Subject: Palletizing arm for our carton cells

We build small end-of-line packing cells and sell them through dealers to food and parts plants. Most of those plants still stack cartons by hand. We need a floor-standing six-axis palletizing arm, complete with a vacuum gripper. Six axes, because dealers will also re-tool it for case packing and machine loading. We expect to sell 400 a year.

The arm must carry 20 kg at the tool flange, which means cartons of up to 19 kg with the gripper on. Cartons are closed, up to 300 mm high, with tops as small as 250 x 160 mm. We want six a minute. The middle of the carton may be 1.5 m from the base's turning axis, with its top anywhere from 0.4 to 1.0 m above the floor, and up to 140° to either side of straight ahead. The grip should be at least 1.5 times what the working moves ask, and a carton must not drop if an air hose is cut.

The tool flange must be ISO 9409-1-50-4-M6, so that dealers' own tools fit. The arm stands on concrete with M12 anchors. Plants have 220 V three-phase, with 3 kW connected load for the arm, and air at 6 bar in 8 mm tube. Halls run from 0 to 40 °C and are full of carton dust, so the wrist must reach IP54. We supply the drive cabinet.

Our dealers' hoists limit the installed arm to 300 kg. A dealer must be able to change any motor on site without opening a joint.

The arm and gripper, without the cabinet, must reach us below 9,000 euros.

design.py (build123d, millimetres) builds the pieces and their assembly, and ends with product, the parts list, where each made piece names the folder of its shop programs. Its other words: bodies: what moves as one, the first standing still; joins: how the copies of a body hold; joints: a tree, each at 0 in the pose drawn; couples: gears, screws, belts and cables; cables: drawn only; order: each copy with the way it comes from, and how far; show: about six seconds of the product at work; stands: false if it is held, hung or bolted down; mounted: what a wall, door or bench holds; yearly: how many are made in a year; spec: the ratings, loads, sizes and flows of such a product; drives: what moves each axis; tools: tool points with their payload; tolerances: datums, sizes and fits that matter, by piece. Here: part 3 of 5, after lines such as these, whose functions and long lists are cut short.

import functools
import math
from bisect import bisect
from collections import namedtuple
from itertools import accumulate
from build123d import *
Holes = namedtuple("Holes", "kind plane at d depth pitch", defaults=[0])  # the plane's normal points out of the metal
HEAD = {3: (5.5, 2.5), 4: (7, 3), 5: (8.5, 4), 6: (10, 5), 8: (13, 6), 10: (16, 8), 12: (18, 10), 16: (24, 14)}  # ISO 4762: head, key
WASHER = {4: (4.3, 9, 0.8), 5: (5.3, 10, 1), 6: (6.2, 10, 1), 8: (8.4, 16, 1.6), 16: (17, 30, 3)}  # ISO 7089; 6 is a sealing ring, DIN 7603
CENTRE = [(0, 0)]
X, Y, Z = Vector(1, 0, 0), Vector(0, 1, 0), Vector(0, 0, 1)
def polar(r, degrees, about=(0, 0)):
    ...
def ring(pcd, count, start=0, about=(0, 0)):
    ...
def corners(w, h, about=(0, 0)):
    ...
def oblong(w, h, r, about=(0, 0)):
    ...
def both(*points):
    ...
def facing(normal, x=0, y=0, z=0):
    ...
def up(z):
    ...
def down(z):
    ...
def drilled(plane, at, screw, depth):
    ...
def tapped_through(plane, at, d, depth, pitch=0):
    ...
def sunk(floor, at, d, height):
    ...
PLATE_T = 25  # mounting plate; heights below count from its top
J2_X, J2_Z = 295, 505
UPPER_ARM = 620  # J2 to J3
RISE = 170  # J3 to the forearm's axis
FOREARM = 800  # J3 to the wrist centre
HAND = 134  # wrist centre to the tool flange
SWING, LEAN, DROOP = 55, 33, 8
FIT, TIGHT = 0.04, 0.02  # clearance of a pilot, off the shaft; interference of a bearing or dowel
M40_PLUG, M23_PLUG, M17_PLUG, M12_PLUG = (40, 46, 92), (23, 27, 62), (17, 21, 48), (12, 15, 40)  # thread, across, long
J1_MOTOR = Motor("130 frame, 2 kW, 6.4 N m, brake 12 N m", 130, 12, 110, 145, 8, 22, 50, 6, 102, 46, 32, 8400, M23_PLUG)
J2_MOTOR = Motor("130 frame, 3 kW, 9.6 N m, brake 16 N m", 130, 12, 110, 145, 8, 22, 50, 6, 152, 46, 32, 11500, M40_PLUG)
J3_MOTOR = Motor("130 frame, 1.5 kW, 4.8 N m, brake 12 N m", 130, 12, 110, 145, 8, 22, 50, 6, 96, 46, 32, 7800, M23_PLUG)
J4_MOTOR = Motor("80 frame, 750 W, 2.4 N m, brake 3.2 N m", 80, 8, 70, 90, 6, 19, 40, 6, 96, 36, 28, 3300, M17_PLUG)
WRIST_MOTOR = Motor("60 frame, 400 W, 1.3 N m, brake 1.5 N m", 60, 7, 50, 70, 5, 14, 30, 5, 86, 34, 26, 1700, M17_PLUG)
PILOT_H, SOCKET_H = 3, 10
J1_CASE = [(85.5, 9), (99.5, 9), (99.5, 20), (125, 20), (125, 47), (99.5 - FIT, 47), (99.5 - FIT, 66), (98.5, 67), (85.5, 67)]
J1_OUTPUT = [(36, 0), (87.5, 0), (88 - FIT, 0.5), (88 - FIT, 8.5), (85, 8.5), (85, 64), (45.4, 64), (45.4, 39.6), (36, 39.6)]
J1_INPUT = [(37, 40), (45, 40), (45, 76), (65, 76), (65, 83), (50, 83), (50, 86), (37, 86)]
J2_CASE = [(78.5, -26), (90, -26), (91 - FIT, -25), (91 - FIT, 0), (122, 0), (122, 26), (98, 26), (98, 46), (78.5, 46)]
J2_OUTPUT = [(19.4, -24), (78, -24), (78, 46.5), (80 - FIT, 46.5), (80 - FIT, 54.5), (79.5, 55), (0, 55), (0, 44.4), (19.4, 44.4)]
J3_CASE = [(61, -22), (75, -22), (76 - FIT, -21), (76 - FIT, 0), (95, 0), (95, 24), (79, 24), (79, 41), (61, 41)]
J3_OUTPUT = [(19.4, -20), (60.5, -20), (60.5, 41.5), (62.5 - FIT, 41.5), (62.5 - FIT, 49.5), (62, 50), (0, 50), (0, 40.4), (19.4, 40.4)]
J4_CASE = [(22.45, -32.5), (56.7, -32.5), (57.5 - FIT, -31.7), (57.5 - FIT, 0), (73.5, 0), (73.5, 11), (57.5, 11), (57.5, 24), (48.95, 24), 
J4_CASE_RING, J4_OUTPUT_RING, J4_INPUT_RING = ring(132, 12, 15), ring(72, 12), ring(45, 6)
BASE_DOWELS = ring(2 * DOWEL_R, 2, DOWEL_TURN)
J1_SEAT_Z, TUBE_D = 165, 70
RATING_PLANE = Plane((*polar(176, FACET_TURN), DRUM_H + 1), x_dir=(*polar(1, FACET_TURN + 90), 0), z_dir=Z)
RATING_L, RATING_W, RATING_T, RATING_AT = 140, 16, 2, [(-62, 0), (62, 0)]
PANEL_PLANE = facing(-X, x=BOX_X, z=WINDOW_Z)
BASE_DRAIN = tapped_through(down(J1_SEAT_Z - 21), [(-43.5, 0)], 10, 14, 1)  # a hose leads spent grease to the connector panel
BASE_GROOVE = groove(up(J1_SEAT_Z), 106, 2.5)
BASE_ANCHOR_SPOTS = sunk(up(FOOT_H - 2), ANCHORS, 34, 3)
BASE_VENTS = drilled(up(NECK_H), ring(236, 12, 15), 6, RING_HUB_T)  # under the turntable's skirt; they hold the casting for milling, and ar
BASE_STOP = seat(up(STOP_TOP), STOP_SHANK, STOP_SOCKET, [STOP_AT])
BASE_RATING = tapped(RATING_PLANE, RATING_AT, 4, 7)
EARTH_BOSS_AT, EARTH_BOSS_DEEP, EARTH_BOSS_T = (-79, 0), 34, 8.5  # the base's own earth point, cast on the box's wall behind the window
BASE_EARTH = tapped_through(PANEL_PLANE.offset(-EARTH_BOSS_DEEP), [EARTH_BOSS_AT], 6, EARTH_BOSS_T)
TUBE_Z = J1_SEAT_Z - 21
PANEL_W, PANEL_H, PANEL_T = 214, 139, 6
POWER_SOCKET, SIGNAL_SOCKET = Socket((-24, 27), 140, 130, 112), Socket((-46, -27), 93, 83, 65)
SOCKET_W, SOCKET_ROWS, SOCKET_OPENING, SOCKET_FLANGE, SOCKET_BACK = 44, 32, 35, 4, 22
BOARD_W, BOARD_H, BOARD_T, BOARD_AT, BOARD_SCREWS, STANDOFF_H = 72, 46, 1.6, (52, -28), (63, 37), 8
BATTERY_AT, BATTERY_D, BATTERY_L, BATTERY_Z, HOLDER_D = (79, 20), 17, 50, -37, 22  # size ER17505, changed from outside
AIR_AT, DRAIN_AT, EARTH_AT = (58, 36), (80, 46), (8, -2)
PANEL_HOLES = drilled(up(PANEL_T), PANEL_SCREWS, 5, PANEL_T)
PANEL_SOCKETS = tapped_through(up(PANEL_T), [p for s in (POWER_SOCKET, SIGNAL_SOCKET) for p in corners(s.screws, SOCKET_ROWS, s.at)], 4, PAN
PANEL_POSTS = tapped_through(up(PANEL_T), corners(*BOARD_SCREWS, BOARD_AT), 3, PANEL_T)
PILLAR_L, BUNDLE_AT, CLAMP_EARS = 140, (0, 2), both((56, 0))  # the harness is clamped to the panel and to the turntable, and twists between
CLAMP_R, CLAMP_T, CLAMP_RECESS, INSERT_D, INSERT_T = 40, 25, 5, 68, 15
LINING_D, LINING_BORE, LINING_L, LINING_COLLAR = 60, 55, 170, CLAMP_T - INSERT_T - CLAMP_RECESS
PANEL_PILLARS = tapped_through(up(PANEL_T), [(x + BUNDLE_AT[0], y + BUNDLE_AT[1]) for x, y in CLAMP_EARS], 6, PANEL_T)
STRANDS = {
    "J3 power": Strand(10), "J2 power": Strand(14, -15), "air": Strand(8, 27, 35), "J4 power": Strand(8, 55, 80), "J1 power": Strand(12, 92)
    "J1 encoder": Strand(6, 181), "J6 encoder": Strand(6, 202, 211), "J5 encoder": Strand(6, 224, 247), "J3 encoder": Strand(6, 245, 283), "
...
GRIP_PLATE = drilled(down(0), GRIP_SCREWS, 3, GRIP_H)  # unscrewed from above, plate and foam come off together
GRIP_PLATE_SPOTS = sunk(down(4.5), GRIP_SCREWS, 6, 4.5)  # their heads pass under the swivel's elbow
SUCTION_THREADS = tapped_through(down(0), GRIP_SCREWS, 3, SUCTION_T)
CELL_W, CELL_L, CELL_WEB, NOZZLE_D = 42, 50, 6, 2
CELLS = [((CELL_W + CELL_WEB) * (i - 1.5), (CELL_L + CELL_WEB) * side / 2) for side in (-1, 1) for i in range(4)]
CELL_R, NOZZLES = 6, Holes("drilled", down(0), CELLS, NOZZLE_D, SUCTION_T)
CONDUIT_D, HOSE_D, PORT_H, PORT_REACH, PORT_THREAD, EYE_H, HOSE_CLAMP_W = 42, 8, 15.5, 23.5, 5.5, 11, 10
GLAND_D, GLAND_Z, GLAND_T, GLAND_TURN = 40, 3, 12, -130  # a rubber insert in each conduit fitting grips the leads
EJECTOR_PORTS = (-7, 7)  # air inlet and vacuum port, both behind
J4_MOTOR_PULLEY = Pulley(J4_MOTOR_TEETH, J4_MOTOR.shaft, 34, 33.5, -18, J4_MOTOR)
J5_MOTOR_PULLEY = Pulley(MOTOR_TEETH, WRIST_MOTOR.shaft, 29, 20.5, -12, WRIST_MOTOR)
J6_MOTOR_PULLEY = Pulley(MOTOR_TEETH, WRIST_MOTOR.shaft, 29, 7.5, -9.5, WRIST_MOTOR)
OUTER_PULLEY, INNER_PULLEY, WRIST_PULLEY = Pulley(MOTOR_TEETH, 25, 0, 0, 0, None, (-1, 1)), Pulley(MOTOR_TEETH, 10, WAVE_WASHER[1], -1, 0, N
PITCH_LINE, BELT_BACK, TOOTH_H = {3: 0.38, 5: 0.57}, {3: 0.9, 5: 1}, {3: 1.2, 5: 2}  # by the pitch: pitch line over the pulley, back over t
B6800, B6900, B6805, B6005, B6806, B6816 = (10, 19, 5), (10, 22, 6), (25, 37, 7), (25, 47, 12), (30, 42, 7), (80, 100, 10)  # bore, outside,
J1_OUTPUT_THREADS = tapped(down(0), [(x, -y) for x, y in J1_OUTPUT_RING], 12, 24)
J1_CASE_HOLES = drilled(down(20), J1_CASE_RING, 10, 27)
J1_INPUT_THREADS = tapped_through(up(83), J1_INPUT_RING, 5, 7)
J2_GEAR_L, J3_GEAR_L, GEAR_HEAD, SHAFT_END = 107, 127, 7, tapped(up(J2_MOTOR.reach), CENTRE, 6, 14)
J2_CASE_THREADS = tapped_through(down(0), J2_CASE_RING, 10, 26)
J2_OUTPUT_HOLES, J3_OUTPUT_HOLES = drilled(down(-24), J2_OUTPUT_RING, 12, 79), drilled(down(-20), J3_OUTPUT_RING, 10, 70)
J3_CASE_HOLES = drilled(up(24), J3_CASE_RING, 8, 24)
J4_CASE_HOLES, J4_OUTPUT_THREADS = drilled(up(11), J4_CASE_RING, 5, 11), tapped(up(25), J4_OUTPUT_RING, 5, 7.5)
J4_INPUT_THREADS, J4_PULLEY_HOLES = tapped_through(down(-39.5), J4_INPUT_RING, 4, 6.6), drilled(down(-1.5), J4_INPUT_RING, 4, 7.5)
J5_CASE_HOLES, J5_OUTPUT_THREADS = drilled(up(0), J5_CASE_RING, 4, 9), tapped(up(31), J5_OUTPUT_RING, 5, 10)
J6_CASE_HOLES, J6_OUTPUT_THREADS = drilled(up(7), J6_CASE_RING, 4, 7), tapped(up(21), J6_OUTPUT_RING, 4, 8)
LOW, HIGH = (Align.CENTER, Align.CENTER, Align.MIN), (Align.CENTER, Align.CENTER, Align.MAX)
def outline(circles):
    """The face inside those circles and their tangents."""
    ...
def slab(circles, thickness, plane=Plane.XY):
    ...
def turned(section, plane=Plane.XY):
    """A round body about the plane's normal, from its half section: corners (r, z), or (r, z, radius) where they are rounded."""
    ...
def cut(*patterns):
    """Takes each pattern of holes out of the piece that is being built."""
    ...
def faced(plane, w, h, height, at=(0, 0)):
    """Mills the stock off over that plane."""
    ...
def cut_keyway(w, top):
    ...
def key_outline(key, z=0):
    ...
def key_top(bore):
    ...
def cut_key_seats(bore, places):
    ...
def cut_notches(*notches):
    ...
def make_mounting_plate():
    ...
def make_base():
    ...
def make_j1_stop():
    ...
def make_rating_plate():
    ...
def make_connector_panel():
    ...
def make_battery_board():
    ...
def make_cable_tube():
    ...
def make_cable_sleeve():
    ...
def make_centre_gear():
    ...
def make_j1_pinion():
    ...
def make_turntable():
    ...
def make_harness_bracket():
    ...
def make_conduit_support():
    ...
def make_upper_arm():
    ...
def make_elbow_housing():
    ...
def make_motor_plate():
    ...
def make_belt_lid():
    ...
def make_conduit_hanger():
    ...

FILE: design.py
def make_tool_flange():
    with BuildPart() as flange:
        add(turned(TOOL_FLANGE))
        cut(FLANGE_THREADS, FLANGE_PIN, FLANGE_BOLTS, FLANGE_BOLT_SPOTS)
        cut_notches(FLANGE_NOTCH)
    return flange.part


# ---------------------------------------------------------------- gripper
def make_gripper_adapter():
    with BuildPart() as adapter:
        add(turned(ADAPTER))
        for z, width, root in (SWIVEL_CHANNEL, *SWIVEL_SEALS):
            add(turned(corners(10, width, (root / 2 + 5, z))), mode=Mode.SUBTRACT)
        cut(ADAPTER_BOLTS, ADAPTER_PIN, ADAPTER_WAY)
    return adapter.part


def make_swivel_ring():
    with BuildPart() as swivel:
        add(turned(SWIVEL_RING))
        faced(RING_PORT.plane, 40, 40, 2)
        cut(RING_PORT, RING_WAY)
        add(slab(RING_SLOT, -RING_SLOT_DEEP, up(RING_H / 2)), mode=Mode.SUBTRACT)
    return swivel.part


def make_gripper_body():
    with BuildPart() as grip:
        with BuildSketch():
            add(outline(GRIP_OUTLINE))
        extrude(amount=GRIP_H)
        with BuildSketch(up(GRIP_ROOF)):
            add(outline(GRIP_CHAMBER))
        extrude(amount=GRIP_H, mode=Mode.SUBTRACT)
        with BuildSketch(up(THIN_WALL)):
            for pocket in GRIP_POCKETS:
                add(outline(pocket))
        extrude(amount=GRIP_ROOF - THIN_WALL + 1, mode=Mode.SUBTRACT)
        with BuildSketch(up(GRIP_H)):
            for side, mode in ((1, Mode.ADD), (-1, Mode.SUBTRACT)):
                add(outline([(x, y, r + side * CORD_GROOVE[0] / 2) for x, y, r in CORD]), mode=mode)
        extrude(amount=-CORD_GROOVE[1], mode=Mode.SUBTRACT)
        cut(GRIP_PILOT, GRIP_PIN, GRIP_BOLTS, GRIP_WAY, GRIP_WAY_SEAL, GRIP_PLATE, GRIP_PLATE_SPOTS)
    return grip.part


def make_suction_plate():
    with BuildPart() as plate:
        with BuildSketch():
            add(outline(GRIP_OUTLINE))
        extrude(amount=SUCTION_T)
        with BuildSketch():
            add(outline(GRIP_CHAMBER))
        extrude(amount=SUCTION_T - THIN_WALL, mode=Mode.SUBTRACT)
        cut(NOZZLES, SUCTION_THREADS)
    return plate.part


def make_foam_pad():
    with BuildPart() as pad:
        with BuildSketch():
            add(outline(GRIP_OUTLINE))
            with Locations(*CELLS):
                RectangleRounded(CELL_W, CELL_L, CELL_R, mode=Mode.SUBTRACT)
        extrude(amount=FOAM_T)
    return pad.part


# ---------------------------------------------------------------- bought: fasteners, seals, bearings
def hexagon(across, height, plane=Plane.XY, mode=Mode.ADD):
    with Locations(plane):
        add(Solid.extrude(Face(Wire.make_polygon(ring(across / math.cos(math.pi / 6), 6))), Z * height), mode=mode)


def shank(d, length):
    return [(0, -length), (0.4 * d, -length), (d / 2, 0.1 * d - length)]


@functools.cache
def make_cap_screw(d, length):
    head, key = HEAD[d]
    with BuildPart() as screw:
        add(turned(shank(d, length) + [(d / 2, 0), (head / 2, 0), (head / 2, 0.9 * d), (head / 2 - 0.1 * d, d), (0, d)]))
        hexagon(key, 0.55 * d, down(d), Mode.SUBTRACT)
    return screw.part


@functools.cache
def make_set_screw(d, length):
    with BuildPart() as screw:
        add(turned(shank(d, length) + [(d / 2, 0), (0, 0)]))
        hexagon(d / 2, 0.4 * length, down(0), Mode.SUBTRACT)
    return screw.part


def make_flat_ring(bore, outside, thickness):
    return turned([(bore / 2, 0), (outside / 2, 0), (outside / 2, thickness), (bore / 2, thickness)])


def make_washer(d):
    return make_flat_ring(*WASHER[d])


def make_gear_shim(gear):
    return make_flat_ring(gear.bore + 0.1, gear.shim, SHIM_T)


def make_wave_washer():
    """Three waves, at their working height; free, they stand 1.23 high."""
    bore, outside, thickness = WAVE_WASHER
    wave = (WAVE_H - thickness) / 2
    rims = [Edge.make_spline([(*polar(d / 2, turn), wave + wave * math.cos(math.radians(3 * turn))) for turn in range(0, 360, 10)], periodic=True) for d in (bore, outside)]
    with BuildPart() as washer:
        extrude(Face.make_surface_from_curves(*rims), thickness, dir=Z)
    return washer.part


def make_dowel(d, length):
    return turned([(0, 0), (0.4 * d, 0), (d / 2, 0.1 * d), (d / 2, length - 0.1 * d), (0.4 * d, length), (0, length)])


def make_diamond_pin(d, length):
    """The upper half bears across the line of the two pins only."""
    with BuildPart() as pin:
        add(make_dowel(d, length))
        with BuildSketch(up(length / 2)):
            Circle(d)
            Polygon(*both((0.15 * d, -0.5 * d), (0.35 * d, 0), (0.15 * d, 0.5 * d)), align=None, mode=Mode.SUBTRACT)
        extrude(amount=length, mode=Mode.SUBTRACT)
    return pin.part


def make_key(key):
    return slab(key_outline(key), key.w)


def make_j5_key():
    with BuildPart() as key:
        with BuildSketch():
            SlotOverall(J5_KEY_L, J5_KEY_B)
        extrude(amount=J5_KEY_H)
        chamfer(key.faces().sort_by(Axis.Z)[0].edges() + key.faces().sort_by(Axis.Z)[-1].edges(), J5_KEY_CHAMFER)
    return key.part


def make_hole_plug():
    return turned([(0, -6), (2.9, -6), (BASE_VENTS.d / 2 + 0.045, -3), (BASE_VENTS.d / 2 + 0.045, 0), (4.5, 0), (4.5, 1), (0, 1)])


def make_grease_plug():
    with BuildPart() as plug:
        add(turned(shank(10, 8) + [(5, 0), (7, 0), (7, 3), (0, 3)]))
        hexagon(5, 5, down(3), Mode.SUBTRACT)
    return plug.part


def make_thread_plug():
    with BuildPart() as plug:
        add(turned(shank(12, 10) + [(6, 0), (9, 0), (9, 2, 0.8), (0, 2)]))
        hexagon(6, 5, down(2), Mode.SUBTRACT)
    return plug.part


def make_o_ring(bore, cord):
    return Solid.make_torus((bore + cord) / 2, cord / 2)


def make_cord():
    path = outline(CORD).outer_wire()
    return Solid.sweep(Face(Wire.make_circle(CORD_D / 2, Plane(path @ 0, z_dir=path % 0))), path)


def make_lip_seal():
    return turned([(45, 0), (45, 10), (36, 10), (35.2, 9), (36, 5), (34.7, 2.5), (37, 1), (38.5, 1), (38.5, 8), (43, 8), (43, 0)])


def make_v_ring():
    """It grips the trunnion's neck, and its lip runs on the side plate."""
    return turned([(16.5, 0), (20.5, 0), (20.5, 2.8), (18.6, 3.4), (22, 5.6), (21.6, 6.3), (16.5, 4)])


def ball_row(bore, outside, width, play=0, mode=Mode.ADD):
    """The balls are drawn as one ring, which runs in the inner ring's groove."""
    with Locations(up(width / 2)):
        Torus((bore + outside) / 4, 0.15 * (outside - bore) + play, mode=mode)


def make_inner_ring(bore, outside, width):
    split = bore / 2 + 0.16 * (outside - bore)
    with BuildPart() as race:
        add(turned([(bore / 2, 0, 0.3), (split, 0), (split, width), (bore / 2, width, 0.3)]))
        ball_row(bore, outside, width, 0.08, Mode.SUBTRACT)
    return race.part


def make_outer_ring(bore, outside, width):
    split, shield = bore / 2 + 0.16 * (outside - bore) + 0.05, outside / 2 - 0.16 * (outside - bore)
    with BuildPart() as race:
        add(turned([(split, 0.3), (shield, 0.3), (shield, 0), (outside / 2, 0, 0.3), (outside / 2, width, 0.3), (shield, width), (shield, width - 0.3), (split, width - 0.3)]))
        ball_row(bore, outside, width)
    return race.part


def make_buffer(d, height, stud, length):
    with BuildPart() as buffer:
        Cylinder(d / 2, height, align=LOW)
        fillet(buffer.edges().sort_by(Axis.Z)[-1], d / 10)
        Cylinder(stud / 2, length, align=HIGH)
    return buffer.part


# ---------------------------------------------------------------- bought: motors and reducers
def motor_length(motor):
    return motor.stack + motor.brake + motor.encoder


def motor_sockets(motor):
    """Where the power and the encoder plug sit: on the side of the large frames, on the end of the small ones."""
    if motor.frame < 100:
        return [facing(-Z, x=side * 10, z=-motor_length(motor)) for side in (1, -1)]
    return [facing(Y, 20, motor.frame / 2 + 3, -motor.stack - motor.brake / 2), facing(Y, -20, motor.frame / 2 - 6, -motor_length(motor) + motor.encoder / 2)]


def motor_frame(motor, top, length):
    """A length of the square frame, its corners hollowed for the screws."""
    with BuildSketch(up(top)) as frame:
        RectangleRounded(motor.frame, motor.frame, 0.1 * motor.frame)
        with Locations(*ring(motor.pcd + 2.4 * motor.screw, 4, 45)):
            Circle(2.3 * motor.screw, mode=Mode.SUBTRACT)
    extrude(frame.sketch, -length)


def make_motor_stator(motor):
    gap = 0.28 * motor.frame
    with BuildPart() as stator:
        with BuildSketch():
            RectangleRounded(motor.frame, motor.frame, 0.07 * motor.frame)
        extrude(amount=-motor.flange)
        motor_frame(motor, -motor.flange, motor.stack - motor.flange)
        Cylinder((motor.pilot - FIT * (1 + (motor.frame > 100))) / 2, PILOT_H, align=LOW)
        add(turned([(0, PILOT_H), (motor.shaft / 2 + 1.55, PILOT_H), (motor.shaft / 2 + 1.55, -20), (gap, -20), (gap, 14 - motor.stack), (motor.shaft / 2 + 0.05, 14 - motor.stack), (motor.shaft / 2 + 0.05, -motor.stack), (0, -motor.stack)]), mode=Mode.SUBTRACT)
        cut(drilled(up(0), ring(motor.pcd, 4, 45), motor.screw, motor.flange))
    return stator.part


def make_motor_rotor(motor):
    r, magnets, disc, code = motor.shaft / 2, 0.28 * motor.frame - 0.5, -motor.stack - 8, -motor.stack - motor.brake - 8
    with BuildPart() as rotor:
        add(turned([(0, motor.reach), (r - 0.5, motor.reach), (r, motor.reach - 0.5), (r, PILOT_H), (r + 1.5, PILOT_H), (r + 1.5, -20.1), (magnets, -20.1), (magnets, 14.1 - motor.stack), (r, 14.1 - motor.stack),
                    (r, disc), (magnets, disc), (magnets, disc - 5), (4, disc - 5), (4, code), (16, code), (16, code - 1.5), (0, code - 1.5)]))
        add(slab([(0, z, motor.key / 2) for z in (motor.reach - 2 - motor.key / 2, 8 + motor.key / 2)], r + KEY_H, facing(X)))
        if motor.frame > 100:
            cut(SHAFT_END)
    return rotor.part


def make_motor_brake(motor):
    with BuildPart() as brake:
        motor_frame(motor, -motor.stack, motor.brake)
        add(turned([(0, 0), (0.3 * motor.frame, 0), (0.3 * motor.frame, -13.3), (5, -13.3), (5, -motor.brake), (0, -motor.brake)], up(-motor.stack)), mode=Mode.SUBTRACT)
        if motor.frame > 100:
            with Locations(motor_sockets(motor)[0]):
                Box(motor.plug[0] + 4, motor.plug[0] + 4, 6, align=HIGH)
                Cylinder(motor.plug[0] / 2, SOCKET_H, align=LOW)
    return brake.part


def make_motor_encoder(motor):
    with BuildPart() as cap:
        with Locations(up(-motor.stack - motor.brake)):
            Cylinder(0.42 * motor.frame, motor.encoder, align=HIGH)
            fillet(cap.edges().sort_by(Axis.Z)[0], 4)
            Cylinder(20, 14, align=HIGH, mode=Mode.SUBTRACT)
        large = motor.frame > 100
        for socket, (thread, *_) in list(zip(motor_sockets(motor), (motor.plug, M12_PLUG)))[large:]:
            with Locations(socket):
                Cylinder(9, 18 if large else 2, align=HIGH)
                Cylinder(thread / 2, SOCKET_H, align=LOW)
    return cap.part


def make_plug(thread, across, long, angled=False):
    """A keyed round plug with its coupling nut; the cable leaves along z, or along x if it is angled."""
    with BuildPart() as plug:
        add(turned([(0, SOCKET_H + 0.5), (thread / 2, SOCKET_H + 0.5), (thread / 2, 0), (across / 2, 0), (across / 2, 13), (across / 2 - 1, 14), (0, 14)]))
        barrel = [(0, 0), (across / 2 - 1, 0), (across / 2 - 1, long - 26), (across / 4 + 1, long - 14), (0, long - 14)]
        if angled:
            with Locations((0, 0, 13)):
                Cylinder(across / 2 - 1.5, across + 1, align=LOW)
        add(turned(barrel, facing(X, z=14 + across / 2) if angled else up(14)))
    return plug.part


def make_unit(section, *patterns):
    """One ring of a reducer."""
    with BuildPart() as part:
        add(turned(section))
        cut(*patterns)
    return part.part


def make_input_gear(motor, reach):
    """Keyed to the motor's shaft, and drawn onto its end by a screw."""
    with BuildPart() as gear:
        add(turned([(motor.shaft / 2, 10), (19, 10), (19, reach), (0, reach), (0, motor.reach), (motor.shaft / 2, motor.reach)]))
        with Locations((0, 0, 10)):
            Box(motor.shaft / 2 + KEY_H + KEY_PLAY, motor.key, motor.reach - 10, align=(Align.MIN, Align.CENTER, Align.MIN), mode=Mode.SUBTRACT)
        cut(drilled(up(reach), CENTRE, 6, reach - motor.reach), sunk(up(reach - GEAR_HEAD), CENTRE, 11, GEAR_HEAD))
    return gear.part


def make_input_shaft(section, bore, key_z):
    with BuildPart() as shaft:
        add(turned(section))
        cut_key_seats(bore, [key_z])
    return shaft.part


# ---------------------------------------------------------------- bought: belts and bevel gears
def pitch_radius(teeth):
    return teeth.count * teeth.pitch / (2 * math.pi)


def tip_radius(teeth):
    return pitch_radius(teeth) - PITCH_LINE[teeth.pitch]


def pulley_rim(teeth, flanges):
    """The teeth, with a flange at each of the ends named and a lead-in for the belt at any other."""
    tip, deep, half = tip_radius(teeth), TOOTH_H[teeth.pitch], PULLEY_W / 2
    points = [polar(tip - depth, 360 / teeth.count * (k + f)) for k in range(teeth.count) for f, depth in ((-0.16, 0), (0.16, 0), (0.32, deep), (0.68, deep))]
    with BuildPart() as rim:
        add(Solid.extrude(up(-half) * Face(Wire.make_polygon(points)), Z * PULLEY_W))
        for end, plane in ((1, up(half)), (-1, down(-half))):
            if end in flanges:
                add(turned([(0, -1), (tip + 2.3, -1), (tip + 2.3, 0), (0, 0)], plane))
            else:
                add(turned([(tip - 0.9, 0), (tip + 0.1, -1.4), (tip + 0.1, 0)], plane), mode=Mode.SUBTRACT)
    return rim.part


def pulley_seat(pulley):
    """The radius at which the set screw bears on the key."""
    return pulley.bore / 2 + KEY_H if pulley.motor else key_top(pulley.bore)


def pulley_thread(pulley):
    outside = pulley.hub_d / 2 if pulley.screw_z else tip_radius(pulley.teeth)
    return tapped_through(facing(X, x=outside, z=pulley.screw_z), CENTRE, 4, outside - pulley.bore / 2 + 0.5)


@functools.cache
def make_pulley(pulley):
    with BuildPart() as wheel:
        add(pulley_rim(pulley.teeth, pulley.flanges))
        if pulley.hub:
            with Locations(down(-PULLEY_W / 2) if pulley.hub > 0 else up(PULLEY_W / 2)):
                Cylinder(pulley.hub_d / 2, abs(pulley.hub), align=LOW)
        Cylinder(pulley.bore / 2, 100, mode=Mode.SUBTRACT)
        cut_keyway(pulley.motor.key if pulley.motor else KEYS[pulley.bore].w, pulley_seat(pulley) + KEY_PLAY)
        cut(pulley_thread(pulley))
    return wheel.part


def make_j4_pulley():
    with BuildPart() as wheel:
        add(pulley_rim(J4_TEETH, (1,)))
        Cylinder(18 - FIT / 2, PULLEY_W / 2 + 3, align=LOW)
        Cylinder(15.5, 2 * PULLEY_W, mode=Mode.SUBTRACT)
        cut(J4_PULLEY_HOLES, sunk(J4_PULLEY_HOLES.plane, J4_INPUT_RING, 7.5, 5))
    return wheel.part


@functools.cache
def make_belt(first, second, span, roller=None):
    """Round two pulleys, and behind the roller if it has one; its own teeth are left off."""
    back, inside = BELT_BACK[first.pitch], -PITCH_LINE[first.pitch]
    bight = lambda out: [(*roller, out - back - ROLLER_D / 2)] if roller else []
    wheels = lambda out: [(0, 0, pitch_radius(first) + out), *bight(out), (0, span, pitch_radius(second) + out)]
    with BuildPart() as belt:
        with BuildSketch():
            add(outline(wheels(back)))
            add(outline(wheels(inside)), mode=Mode.SUBTRACT)
        extrude(amount=BELT_W / 2, both=True)
    return belt.part


def make_roller_eccentric():
    """The roller's journal, with a hexagon to turn it by; the screw that locks it stands off its middle."""
    r = ROLLER_JOURNAL / 2
    with BuildPart() as bush:
        add(turned([(0, 0), (r + 1, 0), (r + 1, 0.9), (r, 0.9), (r, PULLEY_W + 1.1), (0, PULLEY_W + 1.1)]))
        hexagon(16, 2.4, up(PULLEY_W + 1.1))
        hole = [(0, -ROLLER_THROW)]
        cut(drilled(up(ROLLER_GRIP), hole, 4, ROLLER_GRIP), sunk(up(ROLLER_GRIP), hole, 7.5, 6))
    return bush.part


def make_roller():
    """Its flange keeps the belt against those of the pulleys."""
    r, bore = ROLLER_D / 2, ROLLER_JOURNAL / 2 + 0.03
    return turned([(bore, 1), (r - 1, 1), (r, 2.4), (r, PULLEY_W), (r + 1.5, PULLEY_W), (r + 1.5, PULLEY_W + 1), (bore, PULLEY_W + 1)])


def bevel_thread(gear):
    return tapped_through(facing(X, x=gear.hub / 2, z=gear.screw_z), CENTRE, 4, gear.hub / 2 - key_top(gear.bore) + KEY_PLAY)

@functools.cache
def make_mitre_gear(gear):
    """Straight teeth on a 45 degree cone whose apex is the origin; one tooth on +x."""
    cone, pitch = BEVEL_MODULE * gear.teeth / math.sqrt(2), math.pi / 4
    base = math.asin(math.sin(pitch) * math.cos(math.radians(20)))
    involute = lambda g: math.acos(math.cos(g) / math.cos(base)) / math.sin(base) - math.acos(min(math.tan(base) / math.tan(g), 1)) if g > base else 0
    half = lambda g: math.degrees((math.pi / 2 - BACKLASH / BEVEL_MODULE) / gear.teeth + involute(pitch) - involute(g))
    flank = [pitch + math.atan(k * BEVEL_MODULE / cone) for k in (-1.25, -0.6, 0, 0.5, 1)]
    rays = [polar(math.tan(g), 360 * k / gear.teeth + side * half(g)) for k in range(gear.teeth) for side, row in ((-1, flank), (1, flank[::-1])) for g in row]
    teeth = Solid.make_loft([Wire.make_polygon([(x * z, y * z, z) for x, y in rays]) for z in (4, gear.back + 1)], True)
    on_cone = lambda along, over: ((along + over) / math.sqrt(2), (along - over) / math.sqrt(2))
    toe, heel, end = on_cone(cone - gear.face, -2), on_cone(cone, -2.6), gear.back - SHIM_T
    with BuildPart() as wheel:
        add(turned([(gear.bore / 2, toe[1]), toe, on_cone(cone - gear.face, 2), on_cone(cone, 2), heel, (gear.hub / 2, heel[1]), (gear.hub / 2, gear.back - 1), (gear.step / 2, gear.back - 1), (gear.step / 2, end), (gear.bore / 2, end)]))
        add(teeth, mode=Mode.INTERSECT)
        cut_keyway(KEYS[gear.bore].w, key_top(gear.bore) + KEY_PLAY)
        cut(bevel_thread(gear))
    return wheel.part


# ---------------------------------------------------------------- bought: electrics and air
def make_socket(socket):
    with BuildPart() as housing:
        add(slab(oblong(socket.long, SOCKET_W, 4), SOCKET_FLANGE))
        add(slab(oblong(socket.screws - 10, SOCKET_W - 2, 4), 28))
        add(slab(oblong(socket.opening, SOCKET_OPENING - 2, 2), 14, down(28)), mode=Mode.SUBTRACT)
        add(slab(oblong(socket.opening - 2, SOCKET_OPENING - 2, 2), SOCKET_BACK, down(0)))
        cut(drilled(up(SOCKET_FLANGE), corners(socket.screws, SOCKET_ROWS), 4, SOCKET_FLANGE))
    return housing.part


def make_battery():
    return turned([(0, BATTERY_Z), (BATTERY_D / 2, BATTERY_Z), (BATTERY_D / 2, BATTERY_Z + BATTERY_L), (0, BATTERY_Z + BATTERY_L)])


def make_battery_holder():
    r, bore = HOLDER_D / 2, BATTERY_D / 2 + 0.3
    with BuildPart() as holder:
        add(turned([(0, BATTERY_Z - 5), (r - 0.7, BATTERY_Z - 5), (r - 0.7, -PANEL_T), (r, -PANEL_T), (r, 11), (0, 11)]))
        hexagon(24, 3)
        add(turned([(0, BATTERY_Z), (bore, BATTERY_Z), (bore, 11), (0, 11)]), mode=Mode.SUBTRACT)
    return holder.part


def make_battery_cap():
    r, top = HOLDER_D / 2, BATTERY_Z + BATTERY_L
    return turned([(r, 3), (r + 2, 3), (r + 2, top + 3, 1), (0, top + 3), (0, top), (r, top)])


def make_standoff(d, across, height):
    with BuildPart() as post:
        hexagon(across, height)
        Cylinder(d / 2, PANEL_T, align=HIGH)
        cut(tapped_through(up(height), CENTRE, d, 2 * d))
    return post.part


def make_harness_clamp():
    """Two halves, screwed shut on their insert; drawn as one."""
    with BuildPart() as clamp:
        add(slab([(0, 0, CLAMP_R), (*CLAMP_EARS[1], 8), (0, 0, CLAMP_R), (*CLAMP_EARS[0], 8)], CLAMP_T))
        cut(Holes("bored", up(CLAMP_T), CENTRE, INSERT_D, CLAMP_T), sunk(down(CLAMP_RECESS), CENTRE, TUBE_D + 4, CLAMP_RECESS), drilled(up(CLAMP_T), CLAMP_EARS, 6, CLAMP_T))
    return clamp.part


def make_insert(bore, thickness, places):
    """Rubber, slit to a hole for each cable; its seat squeezes it by 1 mm, and each hole onto its cable."""
    with BuildPart() as insert:
        with BuildSketch():
            Circle(bore / 2 + SQUEEZE)
            for name, place in places.items():
                with Locations(polar(*place)):
                    Circle(STRANDS[name].d / 2, mode=Mode.SUBTRACT)
        extrude(amount=thickness)
    return insert.part


def make_earth_lug():
    with BuildPart() as lug:
        add(slab([(0, 0, 6), (-13, 0, 3)], LUG_T))
        with Locations(facing(X, x=-LUG_L, z=LUG_BARREL / 2 + 0.1)):
            Cylinder(LUG_BARREL / 2, 10, align=LOW)
        Cylinder(EARTH_WASHER[0] / 2, 4, mode=Mode.SUBTRACT)
    return lug.part


def make_push_in(thread, length, plugged=False):
    with BuildPart() as fitting:
        hexagon(17, 6)
        add(turned([(0, -length), (thread / 2, -length), (thread / 2, 0), (7.5, 6), (7.5, 17), (5.5, 17), (5.5, 19), (7, 19), (7, 20.5), (0, 20.5)]))
        bore = min(HOSE_D / 2 + 0.1, thread / 2 - 2)
        add(turned([(0, -length), (bore, -length), (bore, 3), (HOSE_D / 2 + 0.2, 3), (HOSE_D / 2 + 0.2, 20.5), (0, 20.5)]), mode=Mode.SUBTRACT)
        if plugged:
            add(turned([(0, 5), (5, 5), (5, 30, 1), (0, 30)]))
    return fitting.part


def push_in_port(barrel, reach):
    """The tube goes in against the plane's normal."""
    add(turned([(0, 0), (7, 0), (7, reach - 2.5), (6, reach - 2.5), (6, reach), (0, reach)], barrel))
    add(turned([(0, 0), (2.6, 0), (2.6, reach - 18), (HOSE_D / 2 + 0.1, reach - 18), (HOSE_D / 2 + 0.1, reach), (0, reach)], barrel), mode=Mode.SUBTRACT)


def make_push_in_elbow():
    with BuildPart() as fitting:
        hexagon(14, 5.5)
        add(turned([(0, -PORT_THREAD), (RING_PORT.d / 2, -PORT_THREAD), (RING_PORT.d / 2, 0), (6.5, 5.5), (7.3, 7), (7.3, PORT_H + 7.6, 3), (0, PORT_H + 7.6)]))
        push_in_port(facing(Y, z=PORT_H), PORT_REACH)
        add(turned([(0, -PORT_THREAD), (2.8, -PORT_THREAD), (2.8, PORT_H + 3), (0, PORT_H + 3)]), mode=Mode.SUBTRACT)
    return fitting.part


def union_port(turn, z):
    return Plane((0, 0, z), x_dir=Z, z_dir=(*polar(1, turn), 0))


def make_union_body():
    top = (UNION_OUT_Z + UNION_IN_Z) / 2
    with BuildPart() as union:
        add(slab([(0, 0, 13), (*UNION_EARS[1], 5), (0, 0, 13), (*UNION_EARS[0], 5)], UNION_FOOT))
        Cylinder(11, top, align=LOW)
        push_in_port(union_port(UNION_OUT_TURN, UNION_OUT_Z), UNION_REACH)
        add(turned([(0, top), (5, top), (5, top - 4), (2.8, top - 4), (2.8, UNION_OUT_Z - 3), (0, UNION_OUT_Z - 3)]), mode=Mode.SUBTRACT)
        cut(drilled(up(UNION_FOOT), UNION_EARS, 4, UNION_FOOT))
    return union.part


def make_union_head():
    """It runs in the body's ball bearing and seal, and stays with the forearm's hose."""
    foot = (UNION_OUT_Z + UNION_IN_Z) / 2 + 0.2
    with BuildPart() as union:
        add(turned([(0, foot - 4), (4.97, foot - 4), (4.97, foot), (10, foot), (10, UNION_IN_Z + 8.5, 1), (0, UNION_IN_Z + 8.5)]))
        push_in_port(union_port(UNION_IN_TURN, UNION_IN_Z), UNION_REACH)
        add(turned([(0, foot - 4), (2.8, foot - 4), (2.8, UNION_IN_Z + 3), (0, UNION_IN_Z + 3)]), mode=Mode.SUBTRACT)
    return union.part


def make_conduit_fitting():
    mouth, end = CONDUIT_D / 2 + 0.5, GLAND_Z + GLAND_T
    with BuildPart() as fitting:
        hexagon(48, 7)
        add(turned([(0, -14), (20, -14), (20, 0), (23, 7), (26, 9), (26, 36), (24, 38), (0, 38)]))
        add(turned([(0, -14), (17, -14), (17, GLAND_Z), (GLAND_D / 2, GLAND_Z), (GLAND_D / 2, end), (mouth, end), (mouth, 38), (0, 38)]), mode=Mode.SUBTRACT)
    return fitting.part


def make_lock_nut():
    with BuildPart() as nut:
        hexagon(46, 6)
        Cylinder(20, 20, mode=Mode.SUBTRACT)
    return nut.part


def make_saddle_clamp():
    r = LINER_D / 2
    with BuildPart() as clamp:
        with BuildSketch(Plane.YZ):
            Rectangle(86, 3, align=(Align.CENTER, Align.MIN))
            for grown, mode in ((3, Mode.ADD), (0, Mode.SUBTRACT)):
                Rectangle(2 * (r + grown), r, align=(Align.CENTER, Align.MIN), mode=mode)
                with Locations((0, r)):
                    Circle(r + grown, mode=mode)
            Rectangle(100, 20, align=(Align.CENTER, Align.MAX), mode=Mode.SUBTRACT)
        extrude(amount=LINER_W / 2, both=True)
        cut(drilled(up(3), CLAMP_AT, 6, 3))
    return clamp.part


def make_conduit_holder():
    """Foot and lid, screwed shut on their liner; drawn as one."""
    height = HOLDER_Z - HOLDER_FOOT_Z
    with BuildPart() as holder:
        with BuildSketch(Plane.YZ):
            add(outline([(0, height, LINER_D / 2 + 4), (-8, 2, 2), (8, 2, 2)]))
            with Locations((0, height)):
                Circle(LINER_D / 2, mode=Mode.SUBTRACT)
        extrude(amount=LINER_W / 2, both=True)
        cut(HOLDER_NUT)
    return holder.part


def make_conduit_liner():
    """Slit rubber; the ribs that enter the conduit's corrugations are left off."""
    return turned([(r, side * LINER_W / 2) for r, side in ((CONDUIT_D / 2, -1), (LINER_D / 2 + SQUEEZE, -1), (LINER_D / 2 + SQUEEZE, 1), (CONDUIT_D / 2, 1))], facing(X))


def make_edge_trim(window):
    """A rubber channel that grips the wall all round the window."""
    grown = lambda by: [(x, y, r + by) for x, y, r in window]
    with BuildPart() as trim:
        with BuildSketch():
            add(outline(grown(TRIM_LIP)))
            add(outline(grown(-TRIM_T - 1)), mode=Mode.SUBTRACT)
        extrude(amount=ARM_WALL / 2 + TRIM_T, both=True)
        fillet([edge for face in trim.faces().filter_by(Plane.XY) for edge in face.inner_wires()[0].edges()], TRIM_T + 1)
        with BuildSketch():
            add(outline(grown(TRIM_LIP)))
            add(outline(grown(-SQUEEZE)), mode=Mode.SUBTRACT)
        extrude(amount=ARM_WALL / 2, both=True, mode=Mode.SUBTRACT)
    return trim.part


def make_hose_eye(grips=False):
    """The hose slides in the plain eye; the other is a clamp that grips it."""
    with BuildPart() as eye:
        add(turned(shank(5, 8) + [(2.5, 0), (5, 0), (4, 4), (0, 4)]))
        with Locations(facing(X, z=EYE_H)):
            if grips:
                Cylinder(8, HOSE_CLAMP_W)
                Cylinder(HOSE_D / 2, HOSE_CLAMP_W, mode=Mode.SUBTRACT)
            else:
                Torus(8, 2)
    return eye.part


def make_ejector():
    with BuildPart() as ejector:
        add(slab(oblong(92, 28, 3), 24))
        add(slab(oblong(14, 48, 4, (-10, 0)), 4))
        with Locations((-30, 0, 24), (-12, 0, 24)):  # supply and blow-off valves
            Box(15, 24, 10, align=LOW)
        with Locations((28, 0, 24)):  # pressure switch
            Box(26, 26, 12, align=LOW)
        with Locations(*[facing(-X, -44, y, 14) for y in EJECTOR_PORTS]):
            Cylinder(6.5, 14, align=LOW)
        cut(drilled(up(4), LID_EJECTOR.at, 4, 4))
    return ejector.part


# ---------------------------------------------------------------- where the links stand
def on(frame, plane, at=(0, 0), turn=0):
    return frame * plane.location * Pos(*at) * Rot(0, 0, turn)


TABLE = Pos(0, 0, PLATE_T)
GROUND = TABLE * Rot(0, 0, -SWING)
ARM = on(TABLE, facing(-Y, J2_X, ARM_Y, J2_Z), turn=90 + LEAN)
ELBOW = TABLE * Pos(J2_X, 0, J2_Z) * Rot(0, -LEAN, 0) * Pos(0, 0, UPPER_ARM) * Rot(0, LEAN + DROOP, 0)
HEAD_AT = ELBOW * Pos(FOREARM, 0, RISE)
WRIST = HEAD_AT * Rot(0, -DROOP, 0)
TOOL = on(WRIST * Rot(0, 0, -SWING), down(FLANGE_T - HAND))


def along_forearm(x, at=(0, 0), turn=0):
    return on(ELBOW, facing(X, x=x, z=RISE), at, turn)


PANEL = on(GROUND, PANEL_PLANE)
J1_UNIT, J2_UNIT, J3_UNIT, J4_UNIT = TABLE * Pos(0, 0, J1_SEAT_Z), on(TABLE, J2_FACE), on(ELBOW, J3_FACE), on(ELBOW, J4_FACE)
J5_UNIT, J6_UNIT = on(WRIST, facing(Y, y=RING_Y)), on(WRIST, BODY_UNDER)
J1_OUT, J2_OUT, J3_OUT = GROUND * Pos(0, 0, J1_SEAT_Z), ARM * Pos(0, 0, ARM_Y - J2_SEAT_Y), ARM * Pos(UPPER_ARM, 0, ARM_Y - J3_SEAT_Y)
J5_OUT, J6_OUT = on(HEAD_AT, facing(Y, y=RING_Y)), TOOL * Pos(0, 0, J6_SEAT + FLANGE_T - HAND)
M1, M2, M3 = on(TABLE, facing(-Z, x=J1_MOTOR_X, z=DECK_Z), turn=-90), on(TABLE, facing(-Y, J2_X, J2_MOTOR_Y, J2_Z), turn=180), on(ELBOW, facing(-Y, y=J3_MOTOR_Y), turn=90)
M4, M5, M6 = (along_forearm(MOTOR_X, at) for at in (J4_AT, J5_AT, J6_AT))
GEAR_AT, PINION_AT = TABLE * Pos(0, 0, GEAR_Z), TABLE * Pos(J1_MOTOR_X, 0, PINION_Z) * Rot(0, 0, 90)
PLATE_AT, LID_AT, DISC_AT, TUBE_AT = along_forearm(MOTOR_X), on(ELBOW, ELBOW_LID.plane), along_forearm(J4_OUTPUT_X), along_forearm(ROOT_X)
BRACKET, FITTINGS = TABLE * Pos(0, BRACKET_Y, DECK_Z), [on(TABLE, facing(Y, y=BRACKET_Y, z=CONDUIT_Z)), on(J3_UNIT, up(HANGER_T), FITTING_AT)]
GLANDS = [on(FITTINGS[0], up(GLAND_Z), turn=DECK_CLAMP_TURN), on(FITTINGS[1], down(GLAND_Z + GLAND_T), turn=GLAND_TURN)]
OUTER_APEX, INNER_APEX = (on(HEAD_AT, facing(-X), turn=-90) for _ in range(2))
J5_APEX, CROSS_APEX = on(HEAD_AT, facing(-Y), turn=180 / J5_BEVEL.teeth), on(HEAD_AT, facing(Y))
SIDE_APEX, J6_APEX = on(WRIST, facing(Y, z=-WRIST_SPAN), turn=90), on(WRIST, down(-WRIST_SPAN))
TRUNNION_AT, SIDE_AT, CAP_AT = CROSS_APEX * Pos(0, 0, TRUNNION_Y), on(WRIST, BODY_FAR), on(WRIST, BODY_NEAR.offset(0.5))
GRIP_AT = TOOL * Pos(0, 0, FLANGE_T + ADAPTER_T)
ADAPTER_AT, SWIVEL_AT = TOOL * Pos(0, 0, FLANGE_T), on(WRIST, up(-HAND - SWIVEL_Z), turn=PORT_TURN)
PORT_AT, STAY_AT = on(SWIVEL_AT, RING_PORT.plane), on(SIDE_AT, SIDE_STAY.plane.offset(-SIDE_STAY.depth))
COVER_AT = SIDE_AT * Pos(0, 0, SIDE_T + GASKET_T)
UNION_AT, UNION_HEAD_AT = on(COVER_AT, COVER_UNION.plane), CROSS_APEX * Pos(0, 0, SIDE_Y + SIDE_T + GASKET_T + COVER_H)
EARTH_POINTS = [on(PANEL, facing(-Z, *EARTH_AT)), on(GROUND, BASE_EARTH.plane, EARTH_BOSS_AT, 90)]
EARTH_LUGS = [place * Pos(0, 0, EARTH_WASHER[2]) for place in EARTH_POINTS]
SUPPORT = on(TABLE, J1_DECK.offset(J1_MOTOR.flange), (0, SUPPORT_Y), 180)
HOLDERS = [ARM * Pos(*HOLDER_XY, HOLDER_FOOT_Z), on(SUPPORT, SUPPORT_EYE.plane, SUPPORT_EYE.at[0], 180 + SUPPORT_TURN)]
LINERS = [ARM * Pos(*HOLDER_XY, HOLDER_Z), on(ARM, ARM_CLAMP.plane.offset(LINER_D / 2)), HOLDERS[1] * Pos(0, 0, HOLDER_Z - HOLDER_FOOT_Z)]
BOARD, HOLDER_AT = on(PANEL, facing(-Z, *BOARD_AT, -STANDOFF_H)), on(PANEL, up(PANEL_T), BATTERY_AT)
CLAMPS = [on(PANEL, facing(-Z, z=-PILLAR_L), (BUNDLE_AT[0], -BUNDLE_AT[1]), 180), on(TABLE, up(DECK_Z), turn=DECK_CLAMP_TURN)]
DRAIN_FITTING, ROLLER = on(GROUND, BASE_DRAIN.plane, BASE_DRAIN.at[0]), on(SIDE_AT, up(SIDE_T), ROLLER_AT)
J1_BUFFERS, J2_BUFFERS, J3_BUFFERS = [on(TABLE, h.plane.offset(-h.depth)) for h in NOSE_FLANKS], [on(TABLE, h.plane) for h in TOWER_BUFFERS], [on(ELBOW, h.plane) for h in ELBOW_BUFFERS]
DIAMOND_PINS = [  # each bears across the line to its pilot
    on(DISC_AT, up(DISC_T - PIN_L / 2), DISC_PIN.at[0]), on(TUBE_AT, up(TUBE_L - PIN_L / 2), FOREARM_TIP_PIN.at[0], 90),
    on(SIDE_AT, up(-PIN_L / 2), BODY_PIN.at[0], math.degrees(math.atan2(BODY_PIN.at[0][1] - WRIST_SPAN, BODY_PIN.at[0][0])))]
PULLEYS = {
    "J4 motor pulley": (J4_MOTOR_PULLEY, [along_forearm(J4_LANE, J4_AT)]),
    "J5 motor pulley": (J5_MOTOR_PULLEY, [along_forearm(J5_LANE, J5_AT)]),
    "J6 motor pulley": (J6_MOTOR_PULLEY, [along_forearm(J6_LANE, J6_AT)]),
    "Outer shaft pulley": (OUTER_PULLEY, [along_forearm(J5_LANE, turn=90)]),
    "Inner shaft pulley": (INNER_PULLEY, [along_forearm(J6_LANE, turn=90)]),
    "Wrist pulley": (WRIST_PULLEY, [apex * Pos(0, 0, PULLEY_Y) for apex in (CROSS_APEX, SIDE_APEX)]),
}
BEVELS = {
    "Outer bevel gear": (OUTER_BEVEL, [OUTER_APEX]),
    "J5 bevel gear": (J5_BEVEL, [J5_APEX]),
    "Small bevel gear": (SMALL_BEVEL, [INNER_APEX, CROSS_APEX, SIDE_APEX, J6_APEX]),
}
SHIMS = {f"{name} shim": (gear, [place * Pos(0, 0, gear.back - SHIM_T) for place in places]) for name, (gear, places) in BEVELS.items()}
BEARINGS = {
    "Centre gear bearing": (B6816, [GEAR_AT * Pos(0, 0, 18)]),
    "Rear shaft bearing": (B6805, [along_forearm(OUTER_X + SHOULDER_Z - B6805[2])]),
    "Front shaft bearing": (B6005, [OUTER_APEX * Pos(0, 0, OUTER_BEVEL.back)]),
    "Inner shaft bearing": (B6800, [INNER_APEX * Pos(0, 0, SMALL_BEVEL.back), along_forearm(OUTER_X + REAR_BEARING_Z), along_forearm(INNER_X + INNER_SPLIT)]),
    "Cross shaft bearing": (B6900, [apex * Pos(0, 0, TRUNNION_Y + z) for apex in (CROSS_APEX, SIDE_APEX) for z in (0, 28)]),
    "J5 support bearing": (B6806, [TRUNNION_AT * Pos(0, 0, 26)]),
}
MOTORS = {"J1 motor": (J1_MOTOR, [M1]), "J2 motor": (J2_MOTOR, [M2]), "J3 motor": (J3_MOTOR, [M3]), "J4 motor": (J4_MOTOR, [M4]), "Wrist motor": (WRIST_MOTOR, [M5, M6])}
O_RINGS = {
    "J1 output O-ring": [(GROUND, BASE_GROOVE)], "J1 case O-ring": [(TABLE, TURN_GROOVE)], "J2 case O-ring": [(TABLE, TOWER_GROOVE)], "J3 case O-ring": [(ELBOW, ELBOW_GROOVE)],
    "J2 inner O-ring": [(ARM, ARM_J2_GROOVES[0])], "J2 outer O-ring": [(ARM, ARM_J2_GROOVES[1])], "J3 inner O-ring": [(ARM, ARM_J3_GROOVES[0])], "J3 outer O-ring": [(ARM, ARM_J3_GROOVES[1])],
    "Motor O-ring": [(TABLE, TURN_MOTOR_GROOVE), (TABLE, TOWER_MOTOR_GROOVE), (ELBOW, ELBOW_MOTOR_GROOVE)],
    "Forearm O-ring": [(HEAD_AT, HEAD_GROOVES[0])], "Trunnion O-ring": [(HEAD_AT, HEAD_GROOVES[1])], "J5 O-ring": [(HEAD_AT, HEAD_GROOVES[2])], "Sleeve O-ring": [(WRIST, BODY_GROOVES[0])], "J6 O-ring": [(WRIST, BODY_GROOVES[1])],
}
POWER_PLUGS = [on(place, motor_sockets(motor)[0], turn=turn) for place, motor, turn in ((M1, J1_MOTOR, -90), (M2, J2_MOTOR, 0), (M3, J3_MOTOR, 0))]
ENCODER_PLUGS = [on(place, motor_sockets(motor)[1], turn=turn) for place, motor, turn in ((M1, J1_MOTOR, -90), (M2, J2_MOTOR, 0), (M3, J3_MOTOR, 0))]
WRIST_PLUGS = [on(place, plane) for place, motor in ((M4, J4_MOTOR), (M5, WRIST_MOTOR), (M6, WRIST_MOTOR)) for plane in motor_sockets(motor)]


def spots(frame, holes, grip=0):
    """A place over each hole of the pattern."""
    return [on(frame, holes.plane.offset(grip), at) for at in holes.at]


GREASE_PLUGS = spots(TABLE, TURN_PLUGS) + spots(TABLE, TOWER_PLUGS) + spots(ELBOW, ELBOW_PLUGS) + [on(frame, h.plane) for frame, plugs in ((HEAD_AT, HEAD_PLUGS), (WRIST, BODY_PLUGS)) for h in plugs]
SCREWS = {  # thread, length, places
    "Anchor bolt": (16, 45, spots(GROUND, BASE_ANCHOR_SPOTS)),
    "Rating plate screw": (4, 8, spots(GROUND, BASE_RATING, RATING_T)),
    "Panel screw": (5, 16, spots(PANEL, PANEL_HOLES)),
    "Socket screw": (4, 10, spots(PANEL, PANEL_SOCKETS, SOCKET_FLANGE)),
    "Board screw": (3, 6, [on(BOARD, up(BOARD_T), at) for at in corners(*BOARD_SCREWS)]),
    "Harness clamp screw": (6, 35, [on(clamp, up(CLAMP_T), at) for clamp in CLAMPS for at in CLAMP_EARS]),
    "Earth screw": (6, 10, [place * Pos(0, 0, LUG_T) for place in EARTH_LUGS]),
    "J1 output screw": (12, 40, spots(J1_OUT, J1_OUTPUT_THREADS, 21)),
    "J1 case screw": (10, 45, spots(J1_UNIT, J1_CASE_HOLES)),
    "Centre gear screw, thread lock": (5, 14, spots(GEAR_AT, GEAR_BOLTS, GEAR_WEB - GEAR_FACE)),
    "J1 motor screw": (8, 25, spots(TABLE, TURN_MOTOR, J1_MOTOR.flange)[:2]),
    "Support screw, thread lock": (8, 30, spots(SUPPORT, SUPPORT_EARS, WASHER[8][2])),
    "Support holder screw, thread lock": (8, 16, [on(HOLDERS[1], down(-SUPPORT_T))]),
    "Bracket screw, thread lock": (6, 12, spots(TABLE, TURN_BRACKET, BRACKET_T)),
    "J2 case screw": (10, 45, spots(J2_UNIT, J2_CASE_THREADS, 20)),
    "J2 motor screw": (8, 25, spots(TABLE, TOWER_MOTOR, J2_MOTOR.flange)),
    "J2 gear screw, thread lock": (6, 60, [on(M2, up(J2_GEAR_L - GEAR_HEAD))]),
    "J3 gear screw, thread lock": (6, 80, [on(M3, up(J3_GEAR_L - GEAR_HEAD))]),
    "J2 output screw, thread lock": (12, 100, spots(J2_OUT, J2_OUTPUT_HOLES)),
    "J3 output screw, thread lock": (10, 90, spots(J3_OUT, J3_OUTPUT_HOLES)),
    "Clamp screw, thread lock": (6, 12, spots(ARM, ARM_CLAMP, 3)),
    "Holder screw, thread lock": (8, 25, spots(ARM, ARM_HOLDER)),
    "J3 case screw": (8, 40, spots(J3_UNIT, J3_CASE_HOLES)),
    "J3 motor screw": (8, 25, spots(ELBOW, ELBOW_MOTOR, J3_MOTOR.flange)),
    "Hanger screw": (6, 20, spots(ELBOW, ELBOW_HANGER, HANGER_T)),
    "J4 case screw": (5, 20, spots(J4_UNIT, J4_CASE_HOLES)),
    "J4 output screw": (5, 12, spots(DISC_AT, DISC_BOLT_SPOTS, -DISC_BOLT_SPOTS.depth)),
    "J4 pulley screw, thread lock": (4, 12, spots(along_forearm(J4_LANE), J4_PULLEY_HOLES)),

    "Motor plate screw": (5, 20, spots(PLATE_AT, PLATE_HOLES)),
    "J4 motor screw": (5, 16, spots(PLATE_AT, PLATE_J4_BOLTS, J4_MOTOR.flange + WASHER[5][2])),
    "Wrist motor screw": (4, 16, spots(PLATE_AT, PLATE_WRIST_BOLTS, WRIST_MOTOR.flange + WASHER[4][2])),
    "Lid screw": (4, 10, spots(LID_AT, LID_HOLES)),
    "Ejector screw": (4, 8, spots(LID_AT, LID_EJECTOR, 4)),
    "Forearm screw": (5, 20, spots(DISC_AT, DISC_THREADS, ROOT_T)),
    "Wrist housing screw": (5, 30, spots(TUBE_AT, FOREARM_JOINT, JOINT_T)),
    "J5 output screw": (5, 16, spots(J5_OUT, J5_OUTPUT_THREADS, 8)),
    "Trunnion screw": (4, 12, spots(TRUNNION_AT, TRUNNION_BOLTS)),
    "J5 case screw": (4, 20, spots(CAP_AT, CAP_BOLT_SPOTS, -CAP_BOLT_SPOTS.depth)),
    "Side plate screw": (5, 16, spots(SIDE_AT, SIDE_BOLT_SPOTS, -SIDE_BOLT_SPOTS.depth)),
    "Roller screw, thread lock": (4, 20, spots(SIDE_AT, SIDE_ROLLER, ROLLER_GRIP)),
    "Belt cover screw": (4, 25, spots(SIDE_AT, SIDE_COVER_HOLES, GASKET_T + COVER_H)),
    "Rotary joint screw": (4, 12, spots(COVER_AT, COVER_UNION, UNION_FOOT)),
    "J6 case screw": (4, 16, spots(J6_UNIT, J6_CASE_HOLES)),
    "Flange screw, thread lock": (4, 12, spots(TOOL, FLANGE_BOLT_SPOTS, -FLANGE_BOLT_SPOTS.depth)),
    "Gripper screw": (6, 20, spots(TOOL, FLANGE_THREADS, ADAPTER_T + GRIP_ROOF + WASHER[6][2])),
    "Suction plate screw": (3, 12, spots(GRIP_AT, GRIP_PLATE_SPOTS, -GRIP_PLATE_SPOTS.depth)),
}
SET_SCREWS = {  # on the wheel of that name
    **{f"{name}-{k + 1}": on(place, facing(X, x=pulley_seat(p) + SET_L, z=p.screw_z)) for name, (p, places) in PULLEYS.items() for k, place in enumerate(places)},
    **{f"{name}-{k + 1}": on(place, facing(X, x=key_top(g.bore) + SET_L, z=g.screw_z)) for name, (g, places) in BEVELS.items() for k, place in enumerate(places)},
}
SHAFT_KEYS = {  # under the wheel of that name; motors bring their own
    f"{name}-{k + 1}": on(place, facing(X, x=w.bore / 2 - KEY_3.sunk, z=w.screw_z))
    for name, (w, places) in {**PULLEYS, **BEVELS}.items() for k, place in enumerate(places) if KEYS.get(w.bore) == KEY_3}
J5_KEY_AT = on(J5_APEX, facing(X, x=J5_BEVEL.bore / 2 - KEY_5.sunk, z=J5_BEVEL.screw_z), turn=90)
PINION_SCREW = on(PINION_AT, facing(X, x=J1_MOTOR.shaft / 2 + KEY_H + 6, z=PINION_SET.plane.origin.Z))
HOSE_CLAMP, HOSE_EYE = on(HEAD_AT, HEAD_EYE.plane, turn=40), on(LID_AT, up(LID_T + EYE_POST), LID_EYE.at[0])


def placed(shape, places):
    return [place * shape for place in places]


def screws(name):
    d, length, places = SCREWS[name]
    return placed(make_cap_screw(d, length), places)


def fitted(table, name, make):
    sizes, places = table[name]
    return placed(make(sizes), places)


def rings(name, make):
    sizes, places = BEARINGS[name]
    return placed(make(*sizes), places)


def o_rings(name):
    _, first = O_RINGS[name][0]
    return placed(make_o_ring(first.d - first.pitch, first.pitch), [on(frame, h.plane.offset(-h.depth / 2)) for frame, h in O_RINGS[name]])


if __name__ == "__main__":
    assembly = Compound(children=[
        Rot(0, 0, -SWING) * make_mounting_plate(),  # Mounting plate-1
        GROUND * make_base(),  # Base-1
        *placed(make_washer(16), spots(GROUND, BASE_ANCHOR_SPOTS, -3)),  # Anchor washer
        *placed(make_dowel(8, 24), [on(GROUND, up(-12), at) for at in BASE_DOWELS]),  # Base dowel
        spots(GROUND, BASE_STOP, -BASE_STOP.depth)[0] * make_j1_stop(),  # J1 stop-1
        *placed(make_hole_plug(), spots(GROUND, BASE_VENTS)),  # Hole plug
        DRAIN_FITTING * make_push_in(10, 7),  # Drain fitting-1
        on(GROUND, RATING_PLANE) * make_rating_plate(),  # Rating plate-1
        PANEL * make_connector_panel(),  # Connector panel-1
        on(PANEL, up(PANEL_T), POWER_SOCKET.at) * make_socket(POWER_SOCKET),  # Power socket-1
        on(PANEL, up(PANEL_T), SIGNAL_SOCKET.at) * make_socket(SIGNAL_SOCKET),  # Signal socket-1
        on(PANEL, up(PANEL_T), AIR_AT) * make_push_in(14, 18),  # Air inlet-1
        on(PANEL, up(PANEL_T), DRAIN_AT) * make_push_in(14, 18, plugged=True),  # Grease drain-1
        *placed(make_flat_ring(*EARTH_WASHER), EARTH_POINTS),  # Earth washer
        *placed(make_earth_lug(), EARTH_LUGS),  # Earth lug
        HOLDER_AT * make_battery_holder(),  # Battery holder-1
        HOLDER_AT * make_battery(),  # Encoder battery-1
        HOLDER_AT * make_battery_cap(),  # Battery cap-1
        *placed(make_standoff(6, 10, PILLAR_L), [on(PANEL, facing(-Z, *at)) for at in PANEL_PILLARS.at]),  # Harness pillar
        *placed(make_harness_clamp(), CLAMPS),  # Harness clamp
        *placed(make_insert(INSERT_D, INSERT_T, CLAMPED), [clamp * Pos(0, 0, CLAMP_T - INSERT_T) for clamp in CLAMPS]),  # Clamp insert
        CLAMPS[1] * Pos(0, 0, CLAMP_T - INSERT_T - LINING_L) * make_cable_sleeve(),  # Cable sleeve-1
        *placed(make_standoff(3, 5.5, STANDOFF_H), [on(PANEL, facing(-Z, *at)) for at in PANEL_POSTS.at]),  # Board standoff
        BOARD * make_battery_board(),  # Battery board-1
        GROUND * Pos(0, 0, TUBE_Z) * make_cable_tube(),  # Cable tube-1
        J1_OUT * make_unit(J1_OUTPUT, J1_OUTPUT_THREADS),  # J1 reducer output-1
        J1_UNIT * make_unit(J1_CASE, J1_CASE_HOLES),  # J1 reducer case-1
        J1_UNIT * make_unit(J1_INPUT, J1_INPUT_THREADS),  # J1 reducer input-1
        GEAR_AT * make_centre_gear(),  # Centre gear-1
        PINION_AT * make_j1_pinion(),  # J1 pinion-1
        PINION_SCREW * make_set_screw(6, 6),  # Pinion set screw, thread lock-1
        TABLE * make_turntable(),  # Turntable-1
        *placed(make_thread_plug(), [on(TABLE, eye.plane) for eye in TOWER_EYES]),  # Lifting thread plug
        on(TABLE, up(DECK_Z - TURN_SEAL.depth)) * make_lip_seal(),  # Cable tube seal-1
        *placed(make_buffer(J1_BUFFER_D, BUFFER_H, 10, 14), J1_BUFFERS),  # J1 buffer
        *placed(make_buffer(BUFFER_D, BUFFER_H, BUFFER_STUD, 12), J2_BUFFERS[:1] + J3_BUFFERS),  # Stop buffer
        J2_BUFFERS[1] * make_buffer(BUFFER_D, BUFFER_H, BUFFER_STUD, 12),  # Rear stop buffer-1
        BRACKET * make_harness_bracket(),  # Harness bracket-1
        SUPPORT * make_conduit_support(),  # Conduit support-1
        *placed(make_washer(8), spots(SUPPORT, SUPPORT_EARS)),  # Support washer
        *placed(make_conduit_fitting(), FITTINGS),  # Conduit fitting
        *placed(make_insert(GLAND_D, GLAND_T, DUCTED), GLANDS),  # Strain relief insert
        *placed(make_lock_nut(), [on(place, down(-t)) for place, t in zip(FITTINGS, (BRACKET_T, HANGER_T))]),  # Conduit lock nut
        J2_UNIT * make_unit(J2_CASE, J2_CASE_THREADS),  # J2 reducer case-1
        J2_OUT * make_unit(J2_OUTPUT, J2_OUTPUT_HOLES),  # J2 reducer output-1
        M2 * make_input_gear(J2_MOTOR, J2_GEAR_L),  # J2 reducer input gear-1
        ARM * make_upper_arm(),  # Upper arm-1
        on(ARM, ARM_CLAMP.plane) * make_saddle_clamp(),  # Conduit clamp-1
        *placed(make_conduit_holder(), HOLDERS),  # Conduit holder
        *placed(make_conduit_liner(), LINERS),  # Conduit liner
        on(ARM, TRIM_PLANES[0]) * make_edge_trim(ARM_WINDOWS[0]),  # Lower window grommet-1
        on(ARM, TRIM_PLANES[1]) * make_edge_trim(ARM_WINDOWS[1]),  # Upper window grommet-1
        J3_UNIT * make_unit(J3_CASE, J3_CASE_HOLES),  # J3 reducer case-1
        J3_OUT * make_unit(J3_OUTPUT, J3_OUTPUT_HOLES),  # J3 reducer output-1
        M3 * make_input_gear(J3_MOTOR, J3_GEAR_L),  # J3 reducer input gear-1
        ELBOW * make_elbow_housing(),  # Elbow housing-1
        J3_UNIT * make_conduit_hanger(),  # Conduit hanger-1
        PLATE_AT * make_motor_plate(),  # Motor plate-1
        spots(ELBOW, ELBOW_PINS, -8)[0] * make_dowel(PIN_D, PIN_L),  # Motor plate dowel-1
        spots(ELBOW, ELBOW_PINS, -8)[1] * make_diamond_pin(PIN_D, PIN_L),  # Motor plate diamond pin-1
        *placed(make_diamond_pin(PIN_D, PIN_L), DIAMOND_PINS),  # Diamond pin
        *placed(make_washer(5), spots(PLATE_AT, PLATE_J4_BOLTS, J4_MOTOR.flange)),  # J4 motor washer
        *placed(make_washer(4), spots(PLATE_AT, PLATE_WRIST_BOLTS, WRIST_MOTOR.flange)),  # Wrist motor washer
        LID_AT * make_belt_lid(),  # Belt lid-1
        LID_AT * Pos(0, 0, LID_T) * make_ejector(),  # Vacuum ejector-1
        spots(LID_AT, LID_EYE)[0] * make_standoff(5, 8, EYE_POST),  # Eye post-1
        J4_UNIT * make_unit(J4_CASE, J4_CASE_HOLES),  # J4 reducer case-1
